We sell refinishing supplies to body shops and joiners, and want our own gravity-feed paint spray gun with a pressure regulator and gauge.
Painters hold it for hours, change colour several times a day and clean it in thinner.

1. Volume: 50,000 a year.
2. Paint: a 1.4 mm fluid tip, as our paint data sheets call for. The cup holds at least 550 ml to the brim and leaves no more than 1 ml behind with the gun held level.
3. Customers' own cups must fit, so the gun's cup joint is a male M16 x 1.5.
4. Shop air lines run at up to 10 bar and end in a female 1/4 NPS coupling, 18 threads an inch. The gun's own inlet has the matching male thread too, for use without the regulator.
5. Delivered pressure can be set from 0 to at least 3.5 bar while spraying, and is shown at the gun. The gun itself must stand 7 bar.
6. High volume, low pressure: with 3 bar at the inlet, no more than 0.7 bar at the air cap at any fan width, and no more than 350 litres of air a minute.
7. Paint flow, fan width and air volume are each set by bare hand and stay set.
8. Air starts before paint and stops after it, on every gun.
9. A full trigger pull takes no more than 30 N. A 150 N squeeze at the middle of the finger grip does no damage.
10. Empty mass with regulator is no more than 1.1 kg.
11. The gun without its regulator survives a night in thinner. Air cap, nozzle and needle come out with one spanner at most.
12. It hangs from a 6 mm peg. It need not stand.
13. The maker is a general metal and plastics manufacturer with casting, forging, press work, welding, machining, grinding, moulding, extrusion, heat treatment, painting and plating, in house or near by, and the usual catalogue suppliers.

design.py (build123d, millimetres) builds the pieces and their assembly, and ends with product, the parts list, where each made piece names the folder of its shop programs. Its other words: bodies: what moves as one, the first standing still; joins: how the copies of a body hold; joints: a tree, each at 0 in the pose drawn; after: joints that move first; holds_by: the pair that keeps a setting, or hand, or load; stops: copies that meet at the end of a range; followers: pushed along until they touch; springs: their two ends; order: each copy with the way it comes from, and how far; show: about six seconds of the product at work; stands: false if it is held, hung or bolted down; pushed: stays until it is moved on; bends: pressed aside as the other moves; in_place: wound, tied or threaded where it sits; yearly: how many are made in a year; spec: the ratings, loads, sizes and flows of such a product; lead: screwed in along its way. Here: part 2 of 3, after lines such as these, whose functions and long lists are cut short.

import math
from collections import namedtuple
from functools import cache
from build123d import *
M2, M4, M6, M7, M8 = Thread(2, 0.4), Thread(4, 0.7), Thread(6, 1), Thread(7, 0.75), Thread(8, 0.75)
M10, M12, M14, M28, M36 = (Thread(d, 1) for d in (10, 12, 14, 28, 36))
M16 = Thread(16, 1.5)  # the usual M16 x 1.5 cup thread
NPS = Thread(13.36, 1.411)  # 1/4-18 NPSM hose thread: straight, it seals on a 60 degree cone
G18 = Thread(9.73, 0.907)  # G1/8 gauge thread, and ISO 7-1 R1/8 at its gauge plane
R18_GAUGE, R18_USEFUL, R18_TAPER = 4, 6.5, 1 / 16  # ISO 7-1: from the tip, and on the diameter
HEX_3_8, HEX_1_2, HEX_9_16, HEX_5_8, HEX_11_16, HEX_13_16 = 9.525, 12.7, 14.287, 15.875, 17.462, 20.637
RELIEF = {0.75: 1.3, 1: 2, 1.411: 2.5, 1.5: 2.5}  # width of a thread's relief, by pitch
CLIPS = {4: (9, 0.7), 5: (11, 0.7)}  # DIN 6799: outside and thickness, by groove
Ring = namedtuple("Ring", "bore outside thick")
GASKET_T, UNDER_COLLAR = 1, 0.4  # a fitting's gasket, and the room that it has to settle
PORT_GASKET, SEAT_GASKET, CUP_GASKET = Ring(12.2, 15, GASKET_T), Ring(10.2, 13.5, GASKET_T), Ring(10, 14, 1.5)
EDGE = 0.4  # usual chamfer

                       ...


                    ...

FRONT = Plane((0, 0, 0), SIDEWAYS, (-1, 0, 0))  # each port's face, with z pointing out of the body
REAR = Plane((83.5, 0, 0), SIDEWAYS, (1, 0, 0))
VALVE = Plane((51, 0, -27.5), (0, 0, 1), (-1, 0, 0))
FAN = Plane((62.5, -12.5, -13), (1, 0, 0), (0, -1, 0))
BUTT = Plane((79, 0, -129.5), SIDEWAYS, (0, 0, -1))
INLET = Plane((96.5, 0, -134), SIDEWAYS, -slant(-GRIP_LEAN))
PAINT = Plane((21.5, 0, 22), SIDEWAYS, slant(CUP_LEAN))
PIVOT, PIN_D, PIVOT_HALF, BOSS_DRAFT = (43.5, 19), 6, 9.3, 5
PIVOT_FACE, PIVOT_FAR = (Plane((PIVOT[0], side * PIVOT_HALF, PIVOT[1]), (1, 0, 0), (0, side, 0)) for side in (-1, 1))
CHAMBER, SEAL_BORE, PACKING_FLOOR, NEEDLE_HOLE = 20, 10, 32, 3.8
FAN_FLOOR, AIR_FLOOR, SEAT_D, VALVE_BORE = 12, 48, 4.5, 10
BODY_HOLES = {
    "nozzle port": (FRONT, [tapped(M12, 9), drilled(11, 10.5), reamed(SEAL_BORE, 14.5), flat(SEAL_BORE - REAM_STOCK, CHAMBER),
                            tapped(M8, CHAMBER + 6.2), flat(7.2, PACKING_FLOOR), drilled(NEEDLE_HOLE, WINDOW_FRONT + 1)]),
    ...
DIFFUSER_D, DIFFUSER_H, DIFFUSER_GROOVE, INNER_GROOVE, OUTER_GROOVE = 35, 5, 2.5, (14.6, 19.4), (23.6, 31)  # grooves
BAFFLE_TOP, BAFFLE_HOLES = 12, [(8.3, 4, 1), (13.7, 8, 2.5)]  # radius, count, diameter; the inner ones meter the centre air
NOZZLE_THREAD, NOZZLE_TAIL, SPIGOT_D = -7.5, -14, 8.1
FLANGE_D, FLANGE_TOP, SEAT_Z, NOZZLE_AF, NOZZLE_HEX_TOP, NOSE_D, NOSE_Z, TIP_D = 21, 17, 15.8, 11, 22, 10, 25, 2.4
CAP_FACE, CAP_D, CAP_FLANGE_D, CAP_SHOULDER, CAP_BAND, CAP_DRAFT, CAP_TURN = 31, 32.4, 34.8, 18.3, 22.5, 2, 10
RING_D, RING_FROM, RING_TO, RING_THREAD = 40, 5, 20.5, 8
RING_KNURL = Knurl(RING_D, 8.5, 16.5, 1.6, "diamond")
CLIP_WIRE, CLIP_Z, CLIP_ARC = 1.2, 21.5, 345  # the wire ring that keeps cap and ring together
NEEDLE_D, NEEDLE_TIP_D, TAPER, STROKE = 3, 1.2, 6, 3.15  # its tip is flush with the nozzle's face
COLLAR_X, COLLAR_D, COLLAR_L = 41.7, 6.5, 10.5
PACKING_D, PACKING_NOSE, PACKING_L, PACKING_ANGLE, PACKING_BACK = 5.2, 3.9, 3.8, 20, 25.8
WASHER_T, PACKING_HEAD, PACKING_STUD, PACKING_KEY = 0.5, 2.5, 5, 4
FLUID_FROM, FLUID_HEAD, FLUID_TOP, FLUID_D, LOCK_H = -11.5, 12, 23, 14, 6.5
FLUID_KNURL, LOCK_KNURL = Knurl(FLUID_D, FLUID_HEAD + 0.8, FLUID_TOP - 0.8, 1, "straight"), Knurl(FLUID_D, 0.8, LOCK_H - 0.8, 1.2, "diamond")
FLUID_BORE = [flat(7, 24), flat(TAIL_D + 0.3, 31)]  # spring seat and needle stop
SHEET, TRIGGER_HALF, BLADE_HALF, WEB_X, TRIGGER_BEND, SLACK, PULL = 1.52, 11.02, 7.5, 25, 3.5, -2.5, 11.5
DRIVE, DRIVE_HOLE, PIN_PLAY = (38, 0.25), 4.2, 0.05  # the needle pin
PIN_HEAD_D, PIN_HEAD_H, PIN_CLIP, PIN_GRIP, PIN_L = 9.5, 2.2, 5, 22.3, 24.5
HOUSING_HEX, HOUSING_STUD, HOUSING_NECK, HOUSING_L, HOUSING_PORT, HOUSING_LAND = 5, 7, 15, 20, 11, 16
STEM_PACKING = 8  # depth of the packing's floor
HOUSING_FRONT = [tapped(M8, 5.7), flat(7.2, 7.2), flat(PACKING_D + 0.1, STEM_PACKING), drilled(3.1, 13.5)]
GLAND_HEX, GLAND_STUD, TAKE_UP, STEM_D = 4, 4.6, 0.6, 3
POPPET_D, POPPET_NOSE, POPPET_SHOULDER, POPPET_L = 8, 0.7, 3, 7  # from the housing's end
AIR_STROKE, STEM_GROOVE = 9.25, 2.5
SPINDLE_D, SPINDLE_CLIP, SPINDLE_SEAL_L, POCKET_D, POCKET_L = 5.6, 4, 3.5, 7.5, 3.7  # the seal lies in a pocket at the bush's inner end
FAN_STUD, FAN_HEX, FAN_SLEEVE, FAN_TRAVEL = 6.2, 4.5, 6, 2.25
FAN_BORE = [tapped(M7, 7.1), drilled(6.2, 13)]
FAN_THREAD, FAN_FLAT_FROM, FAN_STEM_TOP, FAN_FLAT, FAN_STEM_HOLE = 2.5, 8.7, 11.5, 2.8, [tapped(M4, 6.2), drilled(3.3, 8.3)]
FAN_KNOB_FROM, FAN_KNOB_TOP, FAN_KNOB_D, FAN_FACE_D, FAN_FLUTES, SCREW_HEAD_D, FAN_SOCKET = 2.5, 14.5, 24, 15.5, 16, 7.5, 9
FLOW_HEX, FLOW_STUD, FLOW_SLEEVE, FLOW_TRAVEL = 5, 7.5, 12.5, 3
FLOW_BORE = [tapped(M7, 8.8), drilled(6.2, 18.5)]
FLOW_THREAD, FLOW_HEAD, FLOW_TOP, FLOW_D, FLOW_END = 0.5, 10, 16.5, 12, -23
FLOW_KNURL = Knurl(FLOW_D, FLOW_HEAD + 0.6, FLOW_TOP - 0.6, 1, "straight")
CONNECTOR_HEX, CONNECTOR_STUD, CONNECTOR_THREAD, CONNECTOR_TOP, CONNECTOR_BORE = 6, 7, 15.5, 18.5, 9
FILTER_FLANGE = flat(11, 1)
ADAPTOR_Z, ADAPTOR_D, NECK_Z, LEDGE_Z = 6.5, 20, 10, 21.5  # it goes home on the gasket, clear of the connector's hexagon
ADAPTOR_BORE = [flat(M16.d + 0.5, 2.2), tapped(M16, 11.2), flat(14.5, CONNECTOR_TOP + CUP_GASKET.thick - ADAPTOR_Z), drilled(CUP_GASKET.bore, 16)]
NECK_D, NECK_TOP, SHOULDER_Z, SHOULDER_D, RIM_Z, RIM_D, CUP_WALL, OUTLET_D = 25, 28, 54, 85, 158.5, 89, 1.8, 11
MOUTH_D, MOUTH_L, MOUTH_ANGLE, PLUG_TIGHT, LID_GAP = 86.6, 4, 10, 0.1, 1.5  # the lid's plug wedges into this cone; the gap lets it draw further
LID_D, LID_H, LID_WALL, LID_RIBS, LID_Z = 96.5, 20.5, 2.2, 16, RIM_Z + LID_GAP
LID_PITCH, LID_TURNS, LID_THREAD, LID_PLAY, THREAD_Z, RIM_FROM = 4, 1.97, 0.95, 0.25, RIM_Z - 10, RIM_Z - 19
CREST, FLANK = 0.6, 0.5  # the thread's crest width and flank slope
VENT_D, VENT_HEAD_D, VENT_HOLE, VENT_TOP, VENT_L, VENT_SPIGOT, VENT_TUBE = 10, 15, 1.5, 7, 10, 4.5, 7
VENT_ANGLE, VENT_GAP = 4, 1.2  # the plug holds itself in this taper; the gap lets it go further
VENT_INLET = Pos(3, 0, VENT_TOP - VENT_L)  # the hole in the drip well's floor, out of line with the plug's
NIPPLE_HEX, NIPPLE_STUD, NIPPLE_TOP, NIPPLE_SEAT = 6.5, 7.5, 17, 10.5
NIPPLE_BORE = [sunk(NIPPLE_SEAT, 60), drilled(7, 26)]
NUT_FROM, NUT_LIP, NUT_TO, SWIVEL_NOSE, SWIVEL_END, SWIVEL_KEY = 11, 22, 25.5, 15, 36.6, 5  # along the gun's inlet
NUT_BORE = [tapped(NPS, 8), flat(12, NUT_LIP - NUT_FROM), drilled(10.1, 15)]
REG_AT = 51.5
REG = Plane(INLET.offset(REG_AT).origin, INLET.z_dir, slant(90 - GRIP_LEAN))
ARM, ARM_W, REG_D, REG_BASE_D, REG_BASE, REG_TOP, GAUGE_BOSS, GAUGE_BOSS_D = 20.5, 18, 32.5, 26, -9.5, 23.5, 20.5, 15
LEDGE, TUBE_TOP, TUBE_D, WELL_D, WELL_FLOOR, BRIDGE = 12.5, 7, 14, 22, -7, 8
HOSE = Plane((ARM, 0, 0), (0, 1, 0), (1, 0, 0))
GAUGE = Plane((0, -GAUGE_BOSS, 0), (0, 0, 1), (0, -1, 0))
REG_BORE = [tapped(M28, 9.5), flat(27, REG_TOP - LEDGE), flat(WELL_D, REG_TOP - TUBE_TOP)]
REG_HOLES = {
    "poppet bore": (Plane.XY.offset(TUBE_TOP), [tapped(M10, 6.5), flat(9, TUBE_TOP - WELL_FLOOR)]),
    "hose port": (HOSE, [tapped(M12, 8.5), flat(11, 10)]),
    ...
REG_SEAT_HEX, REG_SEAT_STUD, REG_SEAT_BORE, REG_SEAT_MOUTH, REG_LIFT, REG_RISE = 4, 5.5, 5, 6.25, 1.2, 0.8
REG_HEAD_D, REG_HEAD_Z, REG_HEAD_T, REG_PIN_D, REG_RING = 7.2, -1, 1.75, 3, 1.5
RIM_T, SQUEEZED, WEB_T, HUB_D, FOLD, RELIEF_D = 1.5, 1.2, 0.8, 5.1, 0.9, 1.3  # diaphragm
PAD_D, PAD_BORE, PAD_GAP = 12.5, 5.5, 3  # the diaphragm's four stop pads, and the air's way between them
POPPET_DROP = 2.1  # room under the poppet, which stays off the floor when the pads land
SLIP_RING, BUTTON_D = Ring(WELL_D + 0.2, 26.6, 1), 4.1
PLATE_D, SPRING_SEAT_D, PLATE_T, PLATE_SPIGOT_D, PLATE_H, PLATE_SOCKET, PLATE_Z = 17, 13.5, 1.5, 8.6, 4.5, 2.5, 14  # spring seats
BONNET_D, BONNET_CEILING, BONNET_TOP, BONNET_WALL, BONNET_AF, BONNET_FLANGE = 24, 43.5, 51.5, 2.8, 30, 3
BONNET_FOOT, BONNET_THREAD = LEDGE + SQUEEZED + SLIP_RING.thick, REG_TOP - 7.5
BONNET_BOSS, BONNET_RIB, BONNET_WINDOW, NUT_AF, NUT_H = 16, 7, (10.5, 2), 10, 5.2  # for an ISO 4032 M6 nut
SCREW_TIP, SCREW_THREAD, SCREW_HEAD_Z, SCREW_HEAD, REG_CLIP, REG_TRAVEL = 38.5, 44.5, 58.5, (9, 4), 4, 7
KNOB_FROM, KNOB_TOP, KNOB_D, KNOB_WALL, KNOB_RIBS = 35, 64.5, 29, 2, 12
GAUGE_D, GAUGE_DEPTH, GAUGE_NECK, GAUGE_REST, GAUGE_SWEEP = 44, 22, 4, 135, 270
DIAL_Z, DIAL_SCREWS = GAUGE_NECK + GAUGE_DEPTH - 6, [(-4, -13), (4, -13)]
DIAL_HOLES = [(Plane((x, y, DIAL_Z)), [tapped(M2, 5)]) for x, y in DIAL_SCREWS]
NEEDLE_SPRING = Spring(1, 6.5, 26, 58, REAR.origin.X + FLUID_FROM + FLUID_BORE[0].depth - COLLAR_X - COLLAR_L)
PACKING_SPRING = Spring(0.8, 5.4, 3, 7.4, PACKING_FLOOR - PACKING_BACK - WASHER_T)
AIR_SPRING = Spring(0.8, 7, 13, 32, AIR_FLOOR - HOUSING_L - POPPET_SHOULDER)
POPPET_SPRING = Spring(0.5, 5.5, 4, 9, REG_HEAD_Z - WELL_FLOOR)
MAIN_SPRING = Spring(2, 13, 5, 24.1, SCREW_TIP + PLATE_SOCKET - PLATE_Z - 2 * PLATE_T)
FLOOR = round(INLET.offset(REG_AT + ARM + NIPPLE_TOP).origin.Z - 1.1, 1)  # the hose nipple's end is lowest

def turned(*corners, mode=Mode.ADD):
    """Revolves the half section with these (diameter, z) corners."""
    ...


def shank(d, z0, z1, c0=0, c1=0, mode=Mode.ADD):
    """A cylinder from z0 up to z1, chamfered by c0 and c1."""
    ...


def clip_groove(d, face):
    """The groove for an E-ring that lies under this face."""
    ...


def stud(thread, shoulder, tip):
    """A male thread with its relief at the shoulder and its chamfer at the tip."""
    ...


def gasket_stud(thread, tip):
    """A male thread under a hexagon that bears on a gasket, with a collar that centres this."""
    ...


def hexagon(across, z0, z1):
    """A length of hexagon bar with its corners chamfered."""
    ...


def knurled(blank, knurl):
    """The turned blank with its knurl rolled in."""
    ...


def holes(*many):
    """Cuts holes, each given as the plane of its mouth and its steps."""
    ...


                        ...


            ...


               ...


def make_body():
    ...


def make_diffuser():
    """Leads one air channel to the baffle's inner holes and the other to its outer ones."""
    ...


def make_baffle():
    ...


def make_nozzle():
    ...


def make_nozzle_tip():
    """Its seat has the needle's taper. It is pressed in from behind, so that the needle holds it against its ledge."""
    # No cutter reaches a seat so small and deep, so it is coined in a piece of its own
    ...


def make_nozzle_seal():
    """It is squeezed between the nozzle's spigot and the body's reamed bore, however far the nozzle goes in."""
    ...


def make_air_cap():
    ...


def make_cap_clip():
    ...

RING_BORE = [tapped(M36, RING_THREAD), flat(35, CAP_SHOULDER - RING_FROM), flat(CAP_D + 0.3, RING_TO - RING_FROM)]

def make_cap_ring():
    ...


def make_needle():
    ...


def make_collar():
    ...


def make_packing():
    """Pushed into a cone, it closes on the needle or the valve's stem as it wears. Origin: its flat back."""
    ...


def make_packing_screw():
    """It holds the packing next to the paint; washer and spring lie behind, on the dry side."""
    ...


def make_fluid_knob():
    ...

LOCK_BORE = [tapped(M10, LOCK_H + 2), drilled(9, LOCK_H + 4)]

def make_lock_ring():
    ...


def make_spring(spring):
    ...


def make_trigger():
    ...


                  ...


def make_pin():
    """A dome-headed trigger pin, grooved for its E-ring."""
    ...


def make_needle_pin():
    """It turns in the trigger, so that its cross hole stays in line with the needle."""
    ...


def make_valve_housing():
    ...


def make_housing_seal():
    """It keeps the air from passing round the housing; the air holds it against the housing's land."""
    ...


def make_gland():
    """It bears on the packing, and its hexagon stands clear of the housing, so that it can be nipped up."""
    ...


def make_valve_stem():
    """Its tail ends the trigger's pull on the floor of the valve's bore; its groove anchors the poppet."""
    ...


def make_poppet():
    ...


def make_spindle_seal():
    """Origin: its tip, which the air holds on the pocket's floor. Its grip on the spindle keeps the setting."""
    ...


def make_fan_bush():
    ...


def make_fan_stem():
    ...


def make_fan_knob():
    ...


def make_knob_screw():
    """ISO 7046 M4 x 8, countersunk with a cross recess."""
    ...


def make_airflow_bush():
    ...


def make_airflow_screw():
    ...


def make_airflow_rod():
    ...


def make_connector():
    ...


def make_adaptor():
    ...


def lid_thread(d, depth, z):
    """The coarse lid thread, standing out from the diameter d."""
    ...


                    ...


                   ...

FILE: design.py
def make_cup():
    with BuildPart() as cup:
        with BuildSketch(Plane.XZ):
            with BuildLine():
                outside = FilletPolyline((NECK_D / 2 - 0.3, NECK_Z), (NECK_D / 2, NECK_TOP), (SHOULDER_D / 2, SHOULDER_Z), (RIM_D / 2, RIM_FROM), radius=[3, 10])
                inside = FilletPolyline((mouth_d(MOUTH_L) / 2, RIM_Z - MOUTH_L), (SHOULDER_D / 2 - CUP_WALL, SHOULDER_Z + 0.9), (NECK_D / 2 - 2.2, NECK_TOP + 0.5),
                                        (NECK_D / 2 - 2.5, LEDGE_Z + 2), radius=[10 - CUP_WALL, 4])
                Polyline(outside @ 1, (RIM_D / 2, RIM_Z), (MOUTH_D / 2, RIM_Z), inside @ 0)
                Polyline(inside @ 1, (OUTLET_D / 2, LEDGE_Z + 2), (OUTLET_D / 2, LEDGE_Z), (8, LEDGE_Z), (8, NECK_Z), outside @ 0)
            make_face()
        revolve(axis=Axis.Z)
        add(lid_thread(RIM_D, LID_THREAD, THREAD_Z))
        with Locations((0, RIM_D / 2 + LID_THREAD, RIM_FROM)):
            Box(5, 2, 2.5, align=(Align.CENTER, Align.MAX, Align.MAX))  # the gate's pad, below the lid
        add(make_adaptor(), mode=Mode.SUBTRACT)
        shank(ADAPTOR_D - 2, NECK_Z, LEDGE_Z, mode=Mode.SUBTRACT)
    return cup.part


def make_lid():
    """Origin: its underside, which stays clear of the cup's rim. It is of the cup's nylon, so that both swell alike."""
    bore, skirt, floor = RIM_D + 2 * (LID_THREAD + LID_PLAY), LID_WALL - LID_H, VENT_TOP - VENT_L
    root, tip, low = mouth_d(-LID_GAP) + PLUG_TIGHT, mouth_d(MOUTH_L) + PLUG_TIGHT, -LID_GAP - MOUTH_L
    with BuildPart() as lid:
        turned((bore + 0.25, skirt), (LID_D + 0.5, skirt), (LID_D, LID_WALL - 1), (LID_D - 2, LID_WALL), (root - 7, LID_WALL), (VENT_D + 3.7, LID_WALL + 3),
               (VENT_D + 3.4, VENT_TOP), (VENT_D, VENT_TOP), (well_d(VENT_L), floor), (0, floor), (0, floor - 1.5), (well_d(VENT_L) + 3.2, floor - 1.5),
               (VENT_D + 3.2, 3), (root - 7, 0), (tip - 2.6, 0), (tip - 2.2, low - 1), (tip - 1, low - 1), (tip, low), (root, 0), (bore - 0.25, 0))
        with Locations(VENT_INLET):
            Hole(VENT_HOLE / 2, 2)
        with PolarLocations(0, LID_RIBS):
            add(Solid.make_loft([Wire.make_ellipse(depth, half, Plane((LID_D / 2 - 0.1, 0, z))) for z, depth, half in ((skirt, 1.3, 6.3), (LID_WALL - 1.5, 1, 5.7))]))
        add(lid_thread(bore, -LID_THREAD, THREAD_Z - LID_Z - CREST - FLANK * (LID_THREAD - LID_PLAY)))  # drawn up against the cup's thread; it strips off the core
    return lid.part


def make_vent():
    """Origin: under its head. Its tube opens in the middle of the lid's well, so that paint collects round it."""
    root, tip, low, tube = well_d(-VENT_GAP) + PLUG_TIGHT, well_d(VENT_SPIGOT) + PLUG_TIGHT, -VENT_GAP - VENT_SPIGOT, VENT_HOLE + 2.4
    with BuildPart() as vent:
        turned((VENT_HOLE, -VENT_TUBE), (tube, -VENT_TUBE), (tube + 0.3, 0), (tip - 2.4, 0), (tip - 2.1, low), (tip, low), (root, 0),
               (VENT_HEAD_D, 0), (VENT_HEAD_D - 0.2, 4), (VENT_HEAD_D - 3.2, 4), (VENT_HEAD_D - 3.6, 1.6), (VENT_HOLE + 0.3, 1.6))
    return vent.part


def make_filter():
    with BuildPart() as strainer:
        shank(FILTER_FLANGE.d - 0.2, -FILTER_FLANGE.depth, 0)  # trapped under the cup's gasket
        shank(CONNECTOR_BORE - 0.2, -5, 24, EDGE, 1)
        shank(2.5, 24, 38, 0, 0.8)
        shank(6.8, -5, 22, mode=Mode.SUBTRACT)
        with Locations((0, 0, 12)):
            Box(3.5, 12, 18, mode=Mode.SUBTRACT)
            Box(12, 3.5, 18, mode=Mode.SUBTRACT)
    return strainer.part


# ---- Regulator
def make_nipple():
    with BuildPart() as nipple:
        hexagon(HEX_9_16, 0, NIPPLE_HEX)
        stud(M12, 0, -NIPPLE_STUD)
        stud(NPS, NIPPLE_HEX, NIPPLE_TOP)
        hole(top(NIPPLE_TOP), NIPPLE_BORE)
    return nipple.part


def make_swivel_nut():
    with BuildPart() as nut:
        hexagon(HEX_5_8, NUT_FROM, NUT_TO)
        hole(bottom(NUT_FROM), NUT_BORE)
    return nut.part


SWIVEL_BORE = [drilled(SWIVEL_KEY, SWIVEL_END - SWIVEL_NOSE + 0.5)]


def r18_d(length): return G18.d + (length - R18_GAUGE) * R18_TAPER


def make_swivel_stem():
    """Its R1/8 taper thread wedges tight in the regulator's Rp1/8 port."""
    def cone(z): return (NIPPLE_SEAT + 2 * (z - NIPPLE_TOP) * math.tan(math.radians(30)), z)
    with BuildPart() as stem:
        turned((0, SWIVEL_NOSE), cone(SWIVEL_NOSE), cone(NIPPLE_TOP + 1.2), (cone(NIPPLE_TOP + 1.2)[0], NUT_LIP), (0, NUT_LIP))
        turned((0, NUT_LIP), (r18_d(R18_USEFUL), NUT_LIP), (r18_d(R18_USEFUL), SWIVEL_END - R18_USEFUL), (r18_d(0.6), SWIVEL_END - 0.6), (r18_d(0) - 1.2, SWIVEL_END), (0, SWIVEL_END))
        hole(bottom(SWIVEL_NOSE), SWIVEL_BORE)
        with BuildSketch(top(SWIVEL_NOSE)):
            RegularPolygon(SWIVEL_KEY / 2, 6, major_radius=False)
        extrude(amount=6, mode=Mode.SUBTRACT)
    return stem.part

def make_regulator_casting():
    with BuildPart() as body:
        turned((0, REG_BASE), (REG_BASE_D - 2, REG_BASE), (REG_BASE_D, REG_BASE + 1), (REG_D - 1, -2.5), (REG_D, 0), (REG_D - 1, REG_TOP), (0, REG_TOP))
        with BuildSketch(Plane.YZ):  # the arms, drafted from the parting at z = 0
            w = ARM_W / 2
            Polygon((w, 0), (w - 0.3, w), (0.3 - w, w), (-w, 0), (0.3 - w, -w), (w - 0.3, -w), align=None)
            fillet([v for v in vertices() if abs(v.Y) > 1], 3)
        extrude(amount=ARM, both=True)
        add(GAUGE.offset(-9) * Solid.make_cylinder(GAUGE_BOSS_D / 2, 9))
        with Locations((0, REG_D / 2 + 0.2, 0)):
            Box(7, 3, 2.5, align=(Align.CENTER, Align.MAX, Align.MIN))  # the gate's pad
        with BuildSketch(top(TUBE_TOP)):  # the outlet well round the poppet's tube, open but for the inlet's bridge
            Circle(WELL_D / 2 - 0.3)
            Circle(TUBE_D / 2, mode=Mode.SUBTRACT)
            Rectangle(WELL_D, BRIDGE, align=(Align.MIN, Align.CENTER), mode=Mode.SUBTRACT)
            fillet(vertices(), 1.2)
        extrude(amount=WELL_FLOOR - TUBE_TOP, taper=2.5, mode=Mode.SUBTRACT)
    return body.part

def make_regulator_body():
    with BuildPart() as body:
        add(make_regulator_casting())
        hole(top(REG_TOP), REG_BORE)
        holes(*REG_HOLES.values())
    return body.part


REG_SEAT_HOLE = [drilled(REG_SEAT_BORE, REG_SEAT_HEX + REG_SEAT_STUD + 0.5), sunk(REG_SEAT_MOUTH, 90)]


def make_regulator_seat():
    with BuildPart() as seat:
        hexagon(HEX_1_2, GASKET_T, REG_SEAT_HEX)
        gasket_stud(M10, -REG_SEAT_STUD)
        hole(bottom(-REG_SEAT_STUD), REG_SEAT_HOLE)
    return seat.part


def make_regulator_poppet():
    """Its O-ring lies in a groove, and its pin's end shuts the diaphragm's relief hole."""
    face, lip = REG_HEAD_Z + REG_HEAD_T, REG_HEAD_Z + REG_HEAD_T + REG_RING
    with BuildPart() as poppet:
        shank(4.1, WELL_FLOOR + POPPET_DROP, REG_HEAD_Z, EDGE)
        shank(REG_HEAD_D, REG_HEAD_Z, face)
        shank(3.1, face, lip)
        shank(REG_SEAT_BORE - 0.3, lip, lip + 1.1, 0, 0.85)
        shank(REG_PIN_D, lip, PLATE_Z + PLATE_SOCKET - WEB_T, 0, 0.2)
    return poppet.part


def make_diaphragm():
    """Its fold bulges away from the air. Its hollow hub guides the poppet's pin, and lifts off it to bleed excess pressure."""
    under, rim, crown, middle = PLATE_Z - WEB_T, LEDGE + RIM_T, PLATE_Z + PLATE_SOCKET, (PLATE_D + 0.4 + WELL_D) / 2
    bore, hub, seat = REG_PIN_D + 0.5, HUB_D + 0.2, crown - WEB_T - 0.1
    with BuildPart() as diaphragm:
        turned((RELIEF_D, crown), (hub, crown), (hub, PLATE_Z), (PLATE_D + 0.4, PLATE_Z), (middle, PLATE_Z + FOLD), (WELL_D, rim), (SLIP_RING.outside, rim), (SLIP_RING.outside, LEDGE),
               (WELL_D, LEDGE), (WELL_D - 0.4, under - 0.1), (middle, under + FOLD - 0.2), (PLATE_D + 0.8, under), (bore + 1, under), (bore, under + 0.5), (bore, seat), (RELIEF_D, seat))
        with BuildSketch(top(under)):  # with the air off, these pads carry the main spring on the seat's head
            Circle(PAD_D / 2)
            Circle(PAD_BORE / 2, mode=Mode.SUBTRACT)
            for angle in (0, 90):
                Rectangle(PAD_D, PAD_GAP, rotation=angle, mode=Mode.SUBTRACT)
            fillet(vertices(), 0.5)
        extrude(amount=TUBE_TOP + REG_SEAT_HEX + REG_LIFT - under)
    return diaphragm.part


def make_spring_seat(d=SPRING_SEAT_D, socket=BUTTON_D):
    with BuildPart() as seat:
        shank(d, 0, PLATE_T, 0.3, 0.2)
        shank(PLATE_SPIGOT_D, PLATE_T, PLATE_H, 0, EDGE)
        shank(socket, 0, PLATE_SOCKET, mode=Mode.SUBTRACT)
    return seat.part


PLATE_VENT = [drilled(RELIEF_D + 0.2, PLATE_H - PLATE_SOCKET + 0.5)]


def make_diaphragm_plate():
    with BuildPart() as plate:
        add(make_spring_seat(PLATE_D, HUB_D))
        hole(top(PLATE_H), PLATE_VENT)
    return plate.part


def bonnet_window():
    """Vents the bonnet, and lets the E-ring in before the knob covers it."""
    width, height = BONNET_WINDOW
    return extrude(Plane((-BONNET_RIB, 0, BONNET_CEILING - height / 2), (0, 1, 0), (-1, 0, 0)) * Face.make_rect(width, height), BONNET_D, taper=-1, mode=Mode.PRIVATE)


def make_bonnet():
    # Its thread is cut after moulding
    foot, flange, bore, stop = BONNET_FOOT, REG_TOP + BONNET_FLANGE, BONNET_D - 2 * BONNET_WALL, PLATE_Z + PLATE_T + REG_RISE
    with BuildPart() as bonnet:
        with BuildSketch(top(REG_TOP)):
            RegularPolygon(BONNET_AF / 2, 8, major_radius=False, rotation=22.5)
        extrude(amount=BONNET_FLANGE, taper=1)
        turned((0, flange), (BONNET_D, flange), (BONNET_D - 1, BONNET_CEILING + 1.5), (BONNET_D - 3.5, BONNET_CEILING + BONNET_WALL),
               (BONNET_BOSS + 0.3, BONNET_CEILING + BONNET_WALL), (BONNET_BOSS, BONNET_TOP), (0, BONNET_TOP))
        stud(M28, REG_TOP, BONNET_THREAD)
        shank(M28.d - 1.4, foot, BONNET_THREAD)
        turned((0, foot), (WELL_D, foot), (WELL_D - 0.4, REG_TOP), (bore, flange + 1), (bore - 1, BONNET_CEILING), (0, BONNET_CEILING), mode=Mode.SUBTRACT)
        ends = [(BONNET_RIB + 0.3, WELL_D / 2 + 0.6, 0.8, stop), (BONNET_RIB, bore / 2 + 0.6, 1.1, BONNET_CEILING)]
        with PolarLocations(0, 3):  # ribs that guide the spring and stop the diaphragm's plate
            add(Solid.make_loft([Wire.make_polygon([(r, -w, z), (r2, -w, z), (r2, w, z), (r, w, z)]) for r, r2, w, z in ends]))
        with BuildSketch(top(BONNET_CEILING)):  # the nut's pocket
            RegularPolygon(NUT_AF / 2 + 0.15, 6, major_radius=False)
        extrude(amount=NUT_H, taper=0.6, mode=Mode.SUBTRACT)
        shank(M6.d + 0.5, BONNET_CEILING, BONNET_TOP, mode=Mode.SUBTRACT)
        add(bonnet_window(), mode=Mode.SUBTRACT)
    return bonnet.part


def make_adjusting_screw():
    with BuildPart() as screw:
        shank(SCREW_HEAD[0], SCREW_HEAD_Z, SCREW_HEAD_Z + SCREW_HEAD[1], 0, EDGE)
        shank(M6.d, SCREW_THREAD, SCREW_HEAD_Z)
        shank(4.9, SCREW_TIP + PLATE_SOCKET + 0.3, SCREW_THREAD)
        shank(BUTTON_D - 0.2, SCREW_TIP, BONNET_CEILING, EDGE)
        clip_groove(REG_CLIP, BONNET_CEILING)
    return screw.part


def make_regulator_knob():
    under, bore, socket = KNOB_TOP - KNOB_WALL, KNOB_D - 2 * KNOB_WALL, SCREW_HEAD[0] - 0.1
    with BuildPart() as knob:
        turned((0, KNOB_FROM), (KNOB_D, KNOB_FROM), (KNOB_D - 1, KNOB_TOP), (0, KNOB_TOP))
        fillet(knob.edges().group_by(Axis.Z)[-1], 2)
        with Locations(top(KNOB_FROM)), PolarLocations(KNOB_D / 2 - 1.2, KNOB_RIBS):
            Cone(2.3, 1.8, under - KNOB_FROM, align=(Align.CENTER, Align.CENTER, Align.MIN))
        turned((0, KNOB_FROM), (bore, KNOB_FROM), (bore - 1, under), (socket + 3.6, under), (socket + 3.4, SCREW_HEAD_Z), (socket, SCREW_HEAD_Z), (socket, under), (0, under), mode=Mode.SUBTRACT)
    return knob.part


# ---- Bought parts
def make_o_ring(bore, cord):
    return Torus(bore / 2 + cord / 2, cord / 2)


def make_e_ring(d):
    outside, thickness = CLIPS[d]
    with BuildPart() as ring:
        with BuildSketch():
            Circle(outside / 2)
            Circle(d / 2, mode=Mode.SUBTRACT)
            Rectangle(outside, 0.8 * d, align=(Align.MIN, Align.CENTER), mode=Mode.SUBTRACT)
        extrude(amount=thickness)
    return ring.part


def make_nut():
    with BuildPart() as nut:
        hexagon(NUT_AF, 0, NUT_H)
        Hole(M6.d / 2, NUT_H)
    return nut.part


def make_washer(ring):
    with BuildPart() as washer:
        shank(ring.outside, 0, ring.thick)
        Hole(ring.bore / 2, ring.thick)
    return washer.part


def make_gauge_stem():
    with BuildPart() as stem:
        Box(14, 14, GAUGE_NECK, align=(Align.CENTER, Align.CENTER, Align.MIN))
        shank(G18.d, -8, 0, EDGE)
        shank(4, -10, -8)
        shank(2, -10, 2, mode=Mode.SUBTRACT)
    return stem.part


def make_gauge_case():
    rim = GAUGE_NECK + GAUGE_DEPTH
    with BuildPart() as case:
        shank(GAUGE_D - 2, GAUGE_NECK, rim)
        fillet(case.edges().group_by(Axis.Z)[0], 2)
        shank(GAUGE_D, rim - 6, rim)  # the ring that holds the window
        fillet(case.edges().group_by(Axis.Z)[-1], 1.5)
        shank(GAUGE_D - 7, DIAL_Z, rim, mode=Mode.SUBTRACT)
        add(make_gauge_window(), mode=Mode.SUBTRACT)
        holes(*DIAL_HOLES)
    return case.part


def make_gauge_dial():
    with BuildPart() as dial:
        with BuildSketch(top(DIAL_Z)):
            Circle(GAUGE_D / 2 - 3.6)
            for count, length, width in ((41, 1.6, 0.25), (9, 3, 0.5)):
                with PolarLocations(GAUGE_D * 0.3 + length / 2, count, GAUGE_REST - 180, GAUGE_SWEEP, endpoint=True):
                    Rectangle(length, width, mode=Mode.SUBTRACT)
            with Locations(*DIAL_SCREWS):
                Circle(1.1, mode=Mode.SUBTRACT)
        extrude(amount=0.5)
    return dial.part


def make_dial_screw():
    with BuildPart() as screw:
        shank(3.6, 0, 1.2, 0, 0.5)
        shank(M2.d, -4, 0)
        with Locations((0, 0, 1.2)):
            Box(4, 0.5, 1, mode=Mode.SUBTRACT)
    return screw.part


def make_gauge_pointer():
    with BuildPart() as pointer:
        with BuildSketch(top(DIAL_Z + 2)):
            Circle(2.8)
            with Locations(Rot(0, 0, GAUGE_REST)):
                Polygon((-1.4, -9.5), (1.4, -9.5), (0.2, 16), (-0.2, 16), align=None)
        extrude(amount=0.5)
        shank(1.5, DIAL_Z + 0.5, DIAL_Z + 3)
    return pointer.part


def make_gauge_window():
    with BuildPart() as window:
        shank(GAUGE_D - 5.5, DIAL_Z + 3.5, DIAL_Z + 5)
    return window.part


if __name__ == "__main__":
    GUN = Pos(0, 0, -FLOOR)
    def on(face, z=0, turn=0): return GUN * face.location * Pos(0, 0, z) * Rot(0, 0, turn)
    def on_reg(face=Plane.XY, z=0, turn=0): return on(REG) * face.location * Pos(0, 0, z) * Rot(0, 0, turn)
    def pin_at(at, z=0): return on(pin_face(at), z)
    FLIP = Rot(180, 0, 0)
    nipple, packing, port_gasket = make_nipple(), make_packing(), make_washer(PORT_GASKET)
    spindle_seal, clip, dial_screw = make_spindle_seal(), make_e_ring(SPINDLE_CLIP), make_dial_screw()
    assembly = Compound(children=[
        GUN * make_body(),  # Body-1
        on(FRONT) * make_diffuser(),  # Diffuser-1
        on(FRONT) * make_baffle(),  # Baffle-1
        on(FRONT) * make_nozzle(),  # Nozzle-1
        on(FRONT) * make_nozzle_tip(),  # Nozzle tip-1
        on(FRONT) * make_nozzle_seal(),  # Nozzle seal-1
        on(FRONT, turn=CAP_TURN) * make_air_cap(),  # Air cap-1
        on(FRONT) * knurled(make_cap_ring(), RING_KNURL),  # Cap ring-1
        on(FRONT, CLIP_Z) * make_cap_clip(),  # Cap clip-1
        on(FRONT) * make_needle(),  # Needle-1
        on(FRONT, -COLLAR_X - COLLAR_L) * make_collar(),  # Needle collar-1
        on(FRONT, -PACKING_BACK) * packing,  # Needle packing-1
        on(FRONT, -PACKING_BACK - WASHER_T) * make_washer(Ring(3.2, 7, WASHER_T)),  # Packing washer-1
        on(FRONT, -PACKING_FLOOR) * make_spring(PACKING_SPRING),  # Packing spring-1
        on(FRONT, -CHAMBER) * make_packing_screw(),  # Packing screw-1
        on(REAR, COLLAR_X + COLLAR_L - REAR.origin.X) * make_spring(NEEDLE_SPRING),  # Needle spring-1
        on(REAR) * knurled(make_fluid_knob(), FLUID_KNURL),  # Fluid knob-1
        on(REAR) * knurled(make_lock_ring(), LOCK_KNURL),  # Lock ring-1
        GUN * make_trigger(),  # Trigger-1
        pin_at(PIVOT) * make_pin(),  # Pivot pin-1
        pin_at(DRIVE) * make_needle_pin(),  # Needle pin-1
        pin_at(PIVOT, -PIN_GRIP - 0.75) * make_e_ring(PIN_CLIP),  # Pivot E-ring-1
        pin_at(DRIVE, -PIN_GRIP - 0.75) * make_e_ring(PIN_CLIP),  # Pin E-ring-1
        on(VALVE, turn=90) * make_valve_housing(),  # Valve housing-1
        on(VALVE, HOUSING_HEX + TAKE_UP, 90) * make_gland(),  # Valve gland-1
        on(VALVE, HOUSING_HEX - STEM_PACKING) * packing,  # Stem packing-1
        on(VALVE) * make_housing_seal(),  # Housing seal-1
        on(VALVE, -HOUSING_L) * make_valve_stem(),  # Valve stem-1
        on(VALVE, -HOUSING_L) * make_poppet(),  # Air poppet-1
        on(VALVE, -AIR_FLOOR) * make_spring(AIR_SPRING),  # Air valve spring-1
        on(FAN) * make_fan_bush(),  # Fan bush-1
        on(FAN) * make_fan_stem(),  # Fan stem-1
        on(FAN) * make_fan_knob(),  # Fan knob-1
        on(FAN, FAN_KNOB_TOP, 15) * make_knob_screw(),  # Knob screw-1
        *[place * clip for place in (on(FAN, -FAN_STUD - 0.75), on_reg(z=BONNET_CEILING - 0.75))],  # Stem E-ring
        on(BUTT) * make_airflow_bush(),  # Airflow bush-1
        on(BUTT) * knurled(make_airflow_screw(), FLOW_KNURL),  # Airflow screw-1
        on(BUTT) * make_airflow_rod(),  # Airflow rod-1
        on(BUTT, -FLOW_SLEEVE - 0.75) * clip,  # Airflow E-ring-1
        *[place * FLIP * spindle_seal for place in (on(FAN, POCKET_L - FAN_STUD), on(BUTT, POCKET_L - FLOW_SLEEVE))],  # Spindle seal
        *[on(face) * port_gasket for face in (VALVE, FAN, BUTT)],  # Port gasket
        on(PAINT, turn=15) * make_connector(),  # Cup connector-1
        on(PAINT, CONNECTOR_TOP) * make_washer(CUP_GASKET),  # Cup gasket-1
        on(PAINT, CONNECTOR_TOP) * make_filter(),  # Paint filter-1
        on(PAINT) * make_adaptor(),  # Cup adaptor-1
        on(PAINT) * make_cup(),  # Cup-1
        on(PAINT, LID_Z) * make_lid(),  # Lid-1
        on(PAINT, LID_Z + VENT_TOP + VENT_GAP) * make_vent(),  # Vent plug-1
        *[place * nipple for place in (on(INLET), on_reg(HOSE))],  # Air nipple
        on(INLET) * make_swivel_nut(),  # Swivel nut-1
        on(INLET) * make_swivel_stem(),  # Swivel stem-1
        on_reg() * make_regulator_body(),  # Regulator body-1
        on_reg(z=WELL_FLOOR) * make_spring(POPPET_SPRING),  # Poppet spring-1
        on_reg() * make_regulator_poppet(),  # Regulator poppet-1
        on_reg(z=REG_HEAD_Z + REG_HEAD_T + REG_RING / 2) * make_o_ring(3, 1.5),  # Stem O-ring-1
        on_reg(z=TUBE_TOP) * make_washer(SEAT_GASKET),  # Seat gasket-1
        on_reg(z=TUBE_TOP) * make_regulator_seat(),  # Regulator seat-1
        on_reg() * make_diaphragm(),  # Diaphragm-1

        on_reg(z=LEDGE + SQUEEZED) * make_washer(SLIP_RING),  # Slip ring-1
        on_reg(z=PLATE_Z) * make_diaphragm_plate(),  # Diaphragm plate-1
        on_reg(z=SCREW_TIP + PLATE_SOCKET) * FLIP * make_spring_seat(),  # Spring seat-1
        on_reg(z=PLATE_Z + PLATE_T) * make_spring(MAIN_SPRING),  # Main spring-1
        on_reg() * make_bonnet(),  # Bonnet-1
        on_reg(z=BONNET_CEILING) * make_nut(),  # Adjusting nut-1
        on_reg() * make_adjusting_screw(),  # Adjusting screw-1
        on_reg() * make_regulator_knob(),  # Regulator knob-1
        on_reg(GAUGE) * make_gauge_stem(),  # Gauge stem-1
        on_reg(GAUGE) * make_gauge_case(),  # Gauge case-1
        on_reg(GAUGE) * make_gauge_dial(),  # Gauge dial-1
        *[on_reg(GAUGE, DIAL_Z + 0.5) * Pos(at) * dial_screw for at in DIAL_SCREWS],  # Dial screw
        on_reg(GAUGE) * make_gauge_pointer(),  # Gauge pointer-1
        on_reg(GAUGE) * make_gauge_window(),  # Gauge window-1
    ])

# ---- The product
def point(face, z=0): return list(face.offset(z).origin - Vector(0, 0, FLOOR))
def way(face, sign=1): return list(face.z_dir * sign)
def male(thread, z0, z1): return [{"male": True, "d": thread.d, "pitch": thread.pitch, "from": [0, 0, z0], "to": [0, 0, z1]}]
def begins(step, steps): return max([s.depth for s in steps if s.d > step.d and s.kind != "sink"], default=0)
def female(*holes): return [{"male": False, "d": s.d, "pitch": s.pitch, "from": list(mouth.offset(-begins(s, steps)).origin), "to": list(mouth.offset(-s.depth).origin)}
                            for mouth, steps in holes for s in steps if s.kind == "tap"]
def made(folder, material, finish, threads=None, **more): return {"folder": folder, "material": material, "finish": finish, **({"threads": threads} if threads else {}), **more}
def o_ring(size): return {"bought": f"ORING {size}", "material": "rubber NBR"}
def gasket(ring, material, finish, grams): return {"bought": f"flat sealing ring {ring.bore} x {ring.outside} x {ring.thick}, {material}", "material": material, "finish": finish, "grams": grams}
def e_ring(groove): return {"bought": f"DIN6799 {groove}", "material": "stainless spring steel 301"}
def gauge(material, finish, grams, **more): return {"bought": f"back-entry pressure gauge {GAUGE_D}, 0 to {GAUGE_BAR} bar, G1/8", "material": material, "finish": finish, "grams": grams, **more}
def put(face, travel, *copies, sign=1): return [{"put": [copy], "from": way(face, sign), "travel": travel} for copy in copies]
def group(name, first, *steps): return [{"group": name, "steps": [{"put": [first]}, *[step for some in steps for step in some]]}]
def clip_on(face, *copies): return [{"put": list(copies), "from": list(-face.x_dir), "travel": 18}]
def screw(name, face, pitch, travel, start=0, **more): return {"name": name, "type": "screw", "on": "frame", "moves": name, "at": point(face), "axis": way(face, -1), "pitch": pitch, "range": sorted([360 * start / pitch, 360 * travel / pitch]), **more}
def slide(name, face, travel, start=0, **more): return {"name": name, "type": "slide", "on": "frame", "moves": name, "at": point(face), "axis": way(face, -1), "range": [start, travel], **more}
def in_reg(face): return Plane(REG.location * face.location)
def in_cap(face): return Plane(FRONT.location * Rot(0, 0, CAP_TURN) * face.location)


BRASS, STAINLESS, SPRING_WIRE = "brass C360", "stainless steel 303", "stainless steel 304"
LINE_BAR, INLET_BAR, WORKING_BAR, GAUGE_BAR, SETTING = 10, 7, 3, 11, 4.5 * 360
SPRAYING = {"trigger": PULL, "regulator knob": SETTING, "diaphragm": REG_LIFT}
REG_HOSE, REG_GAUGE = in_reg(HOSE), in_reg(GAUGE)
GAUGE_FIXED = ["Gauge stem-1", "Gauge case-1", "Gauge dial-1", "Dial screw-1", "Dial screw-2", "Gauge window-1"]
product = {
    "name": "Gravity-feed paint spray gun with regulator",
    "yearly": 50000,
    "stands": False,
    "pieces": {
        "Body": made("body", "aluminium 6061-T6", "chrome", female(*BODY_HOLES.values())),
        "Diffuser": made("diffuser", "acetal (POM)", "black plastic"),
        "Baffle": made("baffle", "aluminium 6061-T6", "aluminium", male(M36, DIFFUSER_H, BAFFLE_TOP)),
        "Nozzle": made("nozzle", STAINLESS, "stainless steel", male(M12, 0, NOZZLE_THREAD)),
        "Nozzle tip": made("nozzle_tip", "stainless steel 304", "stainless steel"),
        "Nozzle seal": made("nozzle_seal", "PTFE", "white plastic"),
        "Air cap": made("air_cap", "brass CW617N", "chrome", inside="brass"),
        "Cap ring": made("cap_ring", BRASS, "chrome", female((bottom(RING_FROM), RING_BORE))),
        "Cap clip": made("cap_clip", "stainless spring steel 301", "stainless steel", flexible=True),
        "Needle": made("needle", STAINLESS, "stainless steel"),
        "Needle collar": made("needle_collar", BRASS, "brass"),
        "Needle packing": made("needle_packing", "PTFE", "white plastic"),
        "Packing washer": {"bought": "ISO7089 M3", "material": "stainless steel 304"},
        "Packing spring": made("packing_spring", SPRING_WIRE, "stainless steel"),
        "Packing screw": made("packing_screw", BRASS, "brass", male(M8, 0, -PACKING_STUD)),
        "Needle spring": made("needle_spring", SPRING_WIRE, "stainless steel"),
        "Fluid knob": made("fluid_knob", BRASS, "chrome", male(M10, FLUID_FROM, FLUID_HEAD - RELIEF[1])),
        "Lock ring": made("lock_ring", BRASS, "chrome", female((top(LOCK_H), LOCK_BORE))),
        "Trigger": made("trigger", "structural steel S355", "chrome"),  # the cold-forming grade S355MC
        "Pivot pin": made("pivot_pin", "stainless steel 304", "stainless steel"),
        "Needle pin": made("needle_pin", "stainless steel 420", "stainless steel"),
        "Pivot E-ring": e_ring(PIN_CLIP),
        "Pin E-ring": e_ring(PIN_CLIP),
        "Valve housing": made("valve_housing", BRASS, "chrome", male(M12, 0, -HOUSING_STUD) + female((top(HOUSING_HEX), HOUSING_FRONT))),
        "Valve gland": made("valve_gland", BRASS, "chrome", male(M8, 0, -GLAND_STUD)),
        "Stem packing": made("needle_packing", "PTFE", "white plastic"),
        "Housing seal": made("housing_seal", "PTFE", "white plastic"),
        "Valve stem": made("valve_stem", "stainless steel 304", "stainless steel"),
        "Air poppet": made("air_poppet", "acetal (POM)", "white plastic"),
        "Air valve spring": made("air_valve_spring", SPRING_WIRE, "stainless steel"),
        "Fan bush": made("fan_bush", BRASS, "chrome", male(M12, 0, -FAN_STUD) + female((top(FAN_SLEEVE), FAN_BORE))),
        "Fan stem": made("fan_stem", BRASS, "brass", male(M7, FAN_THREAD, FAN_FLAT_FROM) + female((top(FAN_STEM_TOP), FAN_STEM_HOLE))),
        "Fan knob": made("fan_knob", "zinc", "chrome"),
        "Knob screw": {"bought": "ISO 7046 countersunk cross-head screw M4 x 8", "material": "stainless steel 304", "finish": "stainless steel", "grams": 0.9, "threads": male(M4, -2, -8)},
        "Stem E-ring": e_ring(SPINDLE_CLIP),
        "Airflow bush": made("airflow_bush", BRASS, "chrome", male(M12, 0, -FLOW_STUD) + female((top(FLOW_HEX), FLOW_BORE))),
        "Airflow screw": made("airflow_screw", BRASS, "nickel", male(M7, FLOW_THREAD, FLOW_HEAD - 1.2)),
        "Airflow rod": made("airflow_rod", "stainless steel 304", "stainless steel"),
        "Airflow E-ring": e_ring(SPINDLE_CLIP),
        "Spindle seal": made("spindle_seal", "PTFE", "white plastic"),
        "Port gasket": gasket(PORT_GASKET, "PA6", "black plastic", 0.07),
        "Cup connector": made("cup_connector", BRASS, "chrome", male(M14, 0, -CONNECTOR_STUD) + male(M16, CONNECTOR_HEX, CONNECTOR_THREAD)),
        "Cup gasket": gasket(CUP_GASKET, "PTFE", "white plastic", 0.25),
        "Paint filter": {"bought": "nylon mesh paint strainer for gravity cups, 60 mesh", "material": "PA6", "finish": "white plastic", "grams": 1},
        "Cup adaptor": made("cup_adaptor", BRASS, "chrome", female((bottom(ADAPTOR_Z), ADAPTOR_BORE))),
        "Cup": made("cup", "PA6", "white plastic"),
        "Lid": made("lid", "PA6", "white plastic"),
        "Vent plug": made("vent_plug", "PP", "white plastic"),
        "Air nipple": made("air_nipple", BRASS, "nickel", male(M12, 0, -NIPPLE_STUD) + male(NPS, NIPPLE_HEX, NIPPLE_TOP)),
        "Swivel nut": made("swivel_nut", BRASS, "nickel", female((bottom(NUT_FROM), NUT_BORE))),
        "Swivel stem": made("swivel_stem", BRASS, "nickel", male(G18, REG_AT - ARM - 1, SWIVEL_END)),
        "Regulator body": made("regulator_body", "aluminium A380", "aluminium", female((top(REG_TOP), REG_BORE), *REG_HOLES.values())),
        "Poppet spring": made("poppet_spring", SPRING_WIRE, "stainless steel"),
        "Regulator poppet": made("regulator_poppet", BRASS, "brass"),
        "Stem O-ring": o_ring("3x1.5"),  # like the diaphragm, it meets only line air and its oil mist
        "Seat gasket": gasket(SEAT_GASKET, "PA6", "black plastic", 0.07),
        "Regulator seat": made("regulator_seat", BRASS, "brass", male(M10, 0, -REG_SEAT_STUD)),
        "Diaphragm": made("diaphragm", "rubber NBR", "black rubber"),
        "Slip ring": made("slip_ring", "acetal (POM)", "white plastic"),
        "Diaphragm plate": made("diaphragm_plate", "cold-heading steel C10C", "zinc steel"),
        "Spring seat": made("spring_seat", "cold-heading steel C10C", "zinc steel"),
        "Main spring": made("main_spring", "spring steel", "blackened steel"),
        "Bonnet": made("bonnet", "PA6-GF30", "black plastic", male(M28, REG_TOP, BONNET_THREAD)),
        "Adjusting nut": {"bought": "ISO4032 M6"},
        "Adjusting screw": made("adjusting_screw", "cold-heading steel C10C", "zinc steel", male(M6, SCREW_THREAD, SCREW_HEAD_Z - 1)),
        "Regulator knob": made("regulator_knob", "ABS", "black plastic"),
        "Gauge stem": gauge("brass", "brass", 12, threads=male(G18, 0, -8)),
        "Gauge case": gauge("mild steel S235", "black paint", 45, threads=female(*DIAL_HOLES)),
        "Gauge dial": gauge("aluminium", "white paint", 1.5),
        "Dial screw": gauge("mild steel S235", "nickel", 0.17, threads=male(M2, 0, -4)),
        "Gauge pointer": gauge("aluminium", "black paint", 0.15),
        "Gauge window": gauge("PC", "clear", 2),
    },
    "bodies": {
        "frame": ["Body-1"],
        "trigger": ["Trigger-1"],
        "needle pin": ["Needle pin-1", "Pin E-ring-1"],
        "needle": ["Needle-1", "Needle collar-1"],
        "air valve": ["Valve stem-1", "Air poppet-1"],
        "fluid knob": ["Fluid knob-1"],
        "lock ring": ["Lock ring-1"],
        "fan knob": ["Fan stem-1", "Fan knob-1", "Knob screw-1", "Stem E-ring-1"],
        "airflow screw": ["Airflow screw-1", "Airflow rod-1", "Airflow E-ring-1"],
        "cap ring": ["Cap ring-1"],
        "air cap": ["Air cap-1", "Cap clip-1"],
        "cup": ["Cup-1", "Cup adaptor-1"],
        "lid": ["Lid-1", "Vent plug-1"],
        "swivel nut": ["Swivel nut-1"],
        "regulator": ["Regulator body-1", "Swivel stem-1", "Air nipple-2", "Regulator seat-1", "Seat gasket-1", "Slip ring-1", "Poppet spring-1", "Main spring-1",
                      "Bonnet-1", "Adjusting nut-1", *GAUGE_FIXED],
        "regulator knob": ["Adjusting screw-1", "Regulator knob-1", "Stem E-ring-2", "Spring seat-1"],
        "diaphragm": ["Diaphragm-1", "Diaphragm plate-1"],  # the rim is clamped and only the middle moves
        "regulator valve": ["Regulator poppet-1", "Stem O-ring-1"],
        "pointer": ["Gauge pointer-1"],
    },
    "joins": [
        ["Needle collar-1", "Needle-1", "press"], ["Airflow rod-1", "Airflow screw-1", "press"], ["Nozzle tip-1", "Nozzle-1", "press"], ["Nozzle seal-1", "Nozzle-1", "press"],
        ["Housing seal-1", "Valve housing-1", "press"], ["Spindle seal-1", "Fan bush-1", "press"], ["Spindle seal-2", "Airflow bush-1", "press"],
        ["Diaphragm-1", "Diaphragm plate-1", "press"],  # a rubber hub in the plate's socket
        ["Regulator knob-1", "Adjusting screw-1", "press"],  # on the knurled head
        ["Air poppet-1", "Valve stem-1", "overmould"], ["Cup-1", "Cup adaptor-1", "overmould"], ["Vent plug-1", "Lid-1", "press"], ["Cap clip-1", "Air cap-1", "snap"],
        # Anaerobic compound seals and locks these threads.
        ["Swivel stem-1", "Regulator body-1", "glue"], ["Gauge stem-1", "Regulator body-1", "glue"], ["Air nipple-2", "Regulator body-1", "glue"],
        ["Air nipple-1", "Body-1", "glue"], ["Cup connector-1", "Body-1", "glue"], ["Packing screw-1", "Body-1", "glue"], ["Knob screw-1", "Fan stem-1", "glue"],
    ],
    "joints": [
        {"name": "trigger", "type": "hinge", "on": "frame", "moves": "trigger", "at": point(PIVOT_FACE, -PIVOT_HALF), "axis": way(PIVOT_FACE), "range": [SLACK, PULL]},  # to the valve stem's or the needle's stop
        {"name": "needle pin", "type": "hinge", "on": "trigger", "moves": "needle pin", "at": point(pin_face(DRIVE), -TRIGGER_HALF), "axis": way(PIVOT_FACE)},
        slide("needle", FRONT, STROKE),
        slide("air valve", VALVE, AIR_STROKE),
        screw("fluid knob", REAR, M10.pitch, STROKE, FLUID_FROM - FLUID_HEAD, comes_out=True, holds_by=["Lock ring-1", "Body-1"], after={"lock ring": -360 * 4 / M10.pitch}),
        screw("lock ring", REAR, M10.pitch, LOCK_H - FLUID_HEAD, on="fluid knob", holds_by=["Lock ring-1", "Body-1"]),
        screw("fan knob", FAN, M7.pitch, FAN_TRAVEL, holds_by=["Spindle seal-1", "Fan stem-1"]),
        screw("airflow screw", BUTT, M7.pitch, FLOW_TRAVEL, holds_by=["Spindle seal-2", "Airflow screw-1"]),
        screw("cap ring", FRONT, M36.pitch, RING_FROM - BAFFLE_TOP, comes_out=True),
        {"name": "air cap", "type": "hinge", "on": "cap ring", "moves": "air cap", "at": point(FRONT, SEAT_Z), "axis": way(FRONT), "holds_by": ["Cap ring-1", "Air cap-1"], "after": {"cap ring": -90}},
        screw("cup", PAINT.offset(NECK_Z), M16.pitch, ADAPTOR_Z - CONNECTOR_TOP, comes_out=True),
        screw("lid", PAINT.offset(RIM_Z), LID_PITCH, -2.5 * LID_PITCH, on="cup", comes_out=True),
        screw("swivel nut", INLET.offset(NUT_FROM), NPS.pitch, NUT_TO - REG_AT + ARM, comes_out=True),
        {"name": "regulator", "type": "hinge", "on": "frame", "moves": "regulator", "at": point(INLET, NIPPLE_TOP), "axis": way(INLET), "holds_by": ["Swivel nut-1", "Swivel stem-1"], "after": {"swivel nut": -90}},
        screw("regulator knob", REG.offset(BONNET_CEILING), M6.pitch, REG_TRAVEL, on="regulator", holds_by=["Adjusting screw-1", "Adjusting nut-1"]),
        slide("diaphragm", REG, REG_LIFT, -REG_RISE, on="regulator", holds_by="load", after={"regulator knob": SETTING}),
        slide("regulator valve", REG, POPPET_DROP, on="regulator"),
        {"name": "pointer", "type": "hinge", "on": "regulator", "moves": "pointer", "at": point(REG_GAUGE, DIAL_Z), "axis": way(REG_GAUGE, -1), "range": [0, GAUGE_SWEEP], "holds_by": "load"},  # the air turns it
    ],
    "stops": [
        {"joint": "trigger", "at": SLACK, "between": ["Needle pin-1", "Body-1"]},
        {"joint": "needle", "at": 0, "between": ["Needle-1", "Nozzle tip-1"]},
        {"joint": "needle", "at": STROKE, "between": ["Needle-1", "Fluid knob-1"]},
        {"joint": "air valve", "at": 0, "between": ["Air poppet-1", "Valve housing-1"]},
        {"joint": "air valve", "at": AIR_STROKE, "between": ["Valve stem-1", "Body-1"]},
        {"joint": "fluid knob", "at": 360 * STROKE / M10.pitch, "between": ["Fluid knob-1", "Needle-1"]},
        {"joint": "fan knob", "at": 0, "between": ["Stem E-ring-1", "Fan bush-1"]},
        {"joint": "fan knob", "at": 360 * FAN_TRAVEL / M7.pitch, "between": ["Fan stem-1", "Body-1"]},
        {"joint": "airflow screw", "at": 0, "between": ["Airflow E-ring-1", "Airflow bush-1"]},
        {"joint": "airflow screw", "at": 360 * FLOW_TRAVEL / M7.pitch, "between": ["Airflow rod-1", "Body-1"]},
        {"joint": "regulator knob", "at": 0, "between": ["Stem E-ring-2", "Adjusting nut-1"]},
        {"joint": "regulator knob", "at": 360 * REG_TRAVEL / M6.pitch, "between": ["Adjusting screw-1", "Bonnet-1"]},
        {"joint": "diaphragm", "at": -REG_RISE, "between": ["Diaphragm plate-1", "Bonnet-1"]},
        {"joint": "diaphragm", "at": REG_LIFT, "between": ["Diaphragm-1", "Regulator seat-1"]},
        {"joint": "regulator valve", "at": 0, "between": ["Stem O-ring-1", "Regulator seat-1"]},
        {"joint": "regulator valve", "at": POPPET_DROP, "between": ["Regulator poppet-1", "Regulator body-1"]},
    ],
    "followers": [
        {"joint": "air valve", "between": ["Valve stem-1", "Trigger-1"], "toward": -1},
        {"joint": "needle pin", "between": ["Needle pin-1", "Needle-1"], "pushed": True},
        {"joint": "needle", "between": ["Needle collar-1", "Needle pin-1"], "toward": -1},
        {"joint": "regulator valve", "between": ["Regulator poppet-1", "Diaphragm-1"], "toward": -1},
    ],
    "bends": [["Diaphragm-1", "Regulator body-1"], ["Diaphragm-1", "Slip ring-1"]],  # these two clamp its rim, and its fold flexes
    "springs": [
        {"copy": "Needle spring-1", "from": ["needle", point(FRONT, -COLLAR_X - COLLAR_L)], "to": ["fluid knob", point(REAR, FLUID_FROM + FLUID_BORE[0].depth)]},
        {"copy": "Air valve spring-1", "from": ["frame", point(VALVE, -AIR_FLOOR)], "to": ["air valve", point(VALVE, -HOUSING_L - POPPET_SHOULDER)]},
        {"copy": "Poppet spring-1", "from": ["regulator", point(REG, WELL_FLOOR)], "to": ["regulator valve", point(REG, REG_HEAD_Z)]},
        {"copy": "Main spring-1", "from": ["diaphragm", point(REG, PLATE_Z + PLATE_T)], "to": ["regulator knob", point(REG, PLATE_Z + PLATE_T + MAIN_SPRING.fitted)]},
    ],

    "order": [
        {"put": ["Body-1"]},
        *put(INLET, 15, "Air nipple-1"), *put(PAINT, 15, "Cup connector-1"),
        *group("packing", "Packing screw-1", put(FRONT, 6, "Needle packing-1", sign=-1)),
        *put(FRONT, 40, "Packing spring-1", "Packing washer-1", "@packing"),
        *put(VALVE, 110, "Air valve spring-1"),
        *group("stem", "Valve stem-1", put(VALVE, 25, "Air poppet-1", sign=-1)),  # moulded over the stem, not pushed on
        *group("air valve", "Valve housing-1", put(VALVE, 25, "Port gasket-1", "Housing seal-1", sign=-1), put(VALVE, 55, "@stem", sign=-1), put(VALVE, 35, "Stem packing-1", "Valve gland-1")),
        *put(VALVE, 85, "@air valve"),
        *group("fan valve", "Fan bush-1", put(FAN, 10, "Spindle seal-1", "Port gasket-2", sign=-1), put(FAN, 20, "Fan stem-1"), clip_on(FAN, "Stem E-ring-1")),
        *put(FAN, 15, "@fan valve", "Fan knob-1", "Knob screw-1"),
        *group("airflow valve", "Airflow bush-1", put(BUTT, 15, "Spindle seal-2", "Port gasket-3", sign=-1), put(BUTT, 30, "Airflow screw-1"), clip_on(BUTT, "Airflow E-ring-1"), put(BUTT, 10, "Airflow rod-1", sign=-1)),
        *put(BUTT, 95, "@airflow valve"),
        *put(FRONT, 10, "Diffuser-1", "Baffle-1"),
        *group("nozzle", "Nozzle-1", put(FRONT, 50, "Nozzle tip-1", "Nozzle seal-1", sign=-1)),
        *group("cap", "Air cap-1", put(FRONT, 45, "Cap ring-1"), [{"put": ["Cap clip-1"], "in_place": "opened"}]),
        *put(FRONT, 35, "@nozzle", "@cap"),
        {"put": ["Trigger-1"], "path": [[-8, 0, -100]]},
        *put(PIVOT_FACE, 30, "Pivot pin-1", "Needle pin-1"), *clip_on(PIVOT_FACE, "Pivot E-ring-1"), *clip_on(PIVOT_FACE, "Pin E-ring-1"),
        *group("needle", "Needle-1", put(FRONT, 90, "Needle collar-1")),
        *put(REAR, 120, "@needle"), *put(REAR, 55, "Needle spring-1"),
        *group("fluid knob", "Fluid knob-1", put(REAR, 20, "Lock ring-1", sign=-1)), *put(REAR, 35, "@fluid knob"),
        *group("poppet", "Regulator poppet-1", put(REG, 18, "Stem O-ring-1")),
        *group("seat", "Regulator seat-1", put(REG, 8, "Seat gasket-1", sign=-1)),

        *group("bonnet", "Bonnet-1", put(REG, 40, "Adjusting nut-1", sign=-1), put(REG, 20, "Adjusting screw-1"), clip_on(REG, "Stem E-ring-2")),
        *group("swivel", "Swivel nut-1", put(INLET, 30, "Swivel stem-1", sign=-1)),
        *group("regulator", "Regulator body-1", put(REG, 40, "Poppet spring-1", "@poppet", "@seat", "Diaphragm-1", "Slip ring-1", "Diaphragm plate-1", "Main spring-1", "Spring seat-1", "@bonnet", "Regulator knob-1"),
               put(REG_HOSE, 15, "Air nipple-2"), put(INLET, 15, "@swivel", sign=-1), [{"put": [*GAUGE_FIXED, "Gauge pointer-1"], "from": way(REG_GAUGE), "travel": 15}]),
        *put(INLET, 15, "@regulator"),
        *group("cup", "Cup adaptor-1", put(PAINT, 15, "Cup-1")),  # moulded over the adaptor, not pushed on
        *put(PAINT, 10, "Paint filter-1"), *put(PAINT, 45, "Cup gasket-1"), *put(PAINT, 55, "@cup"),
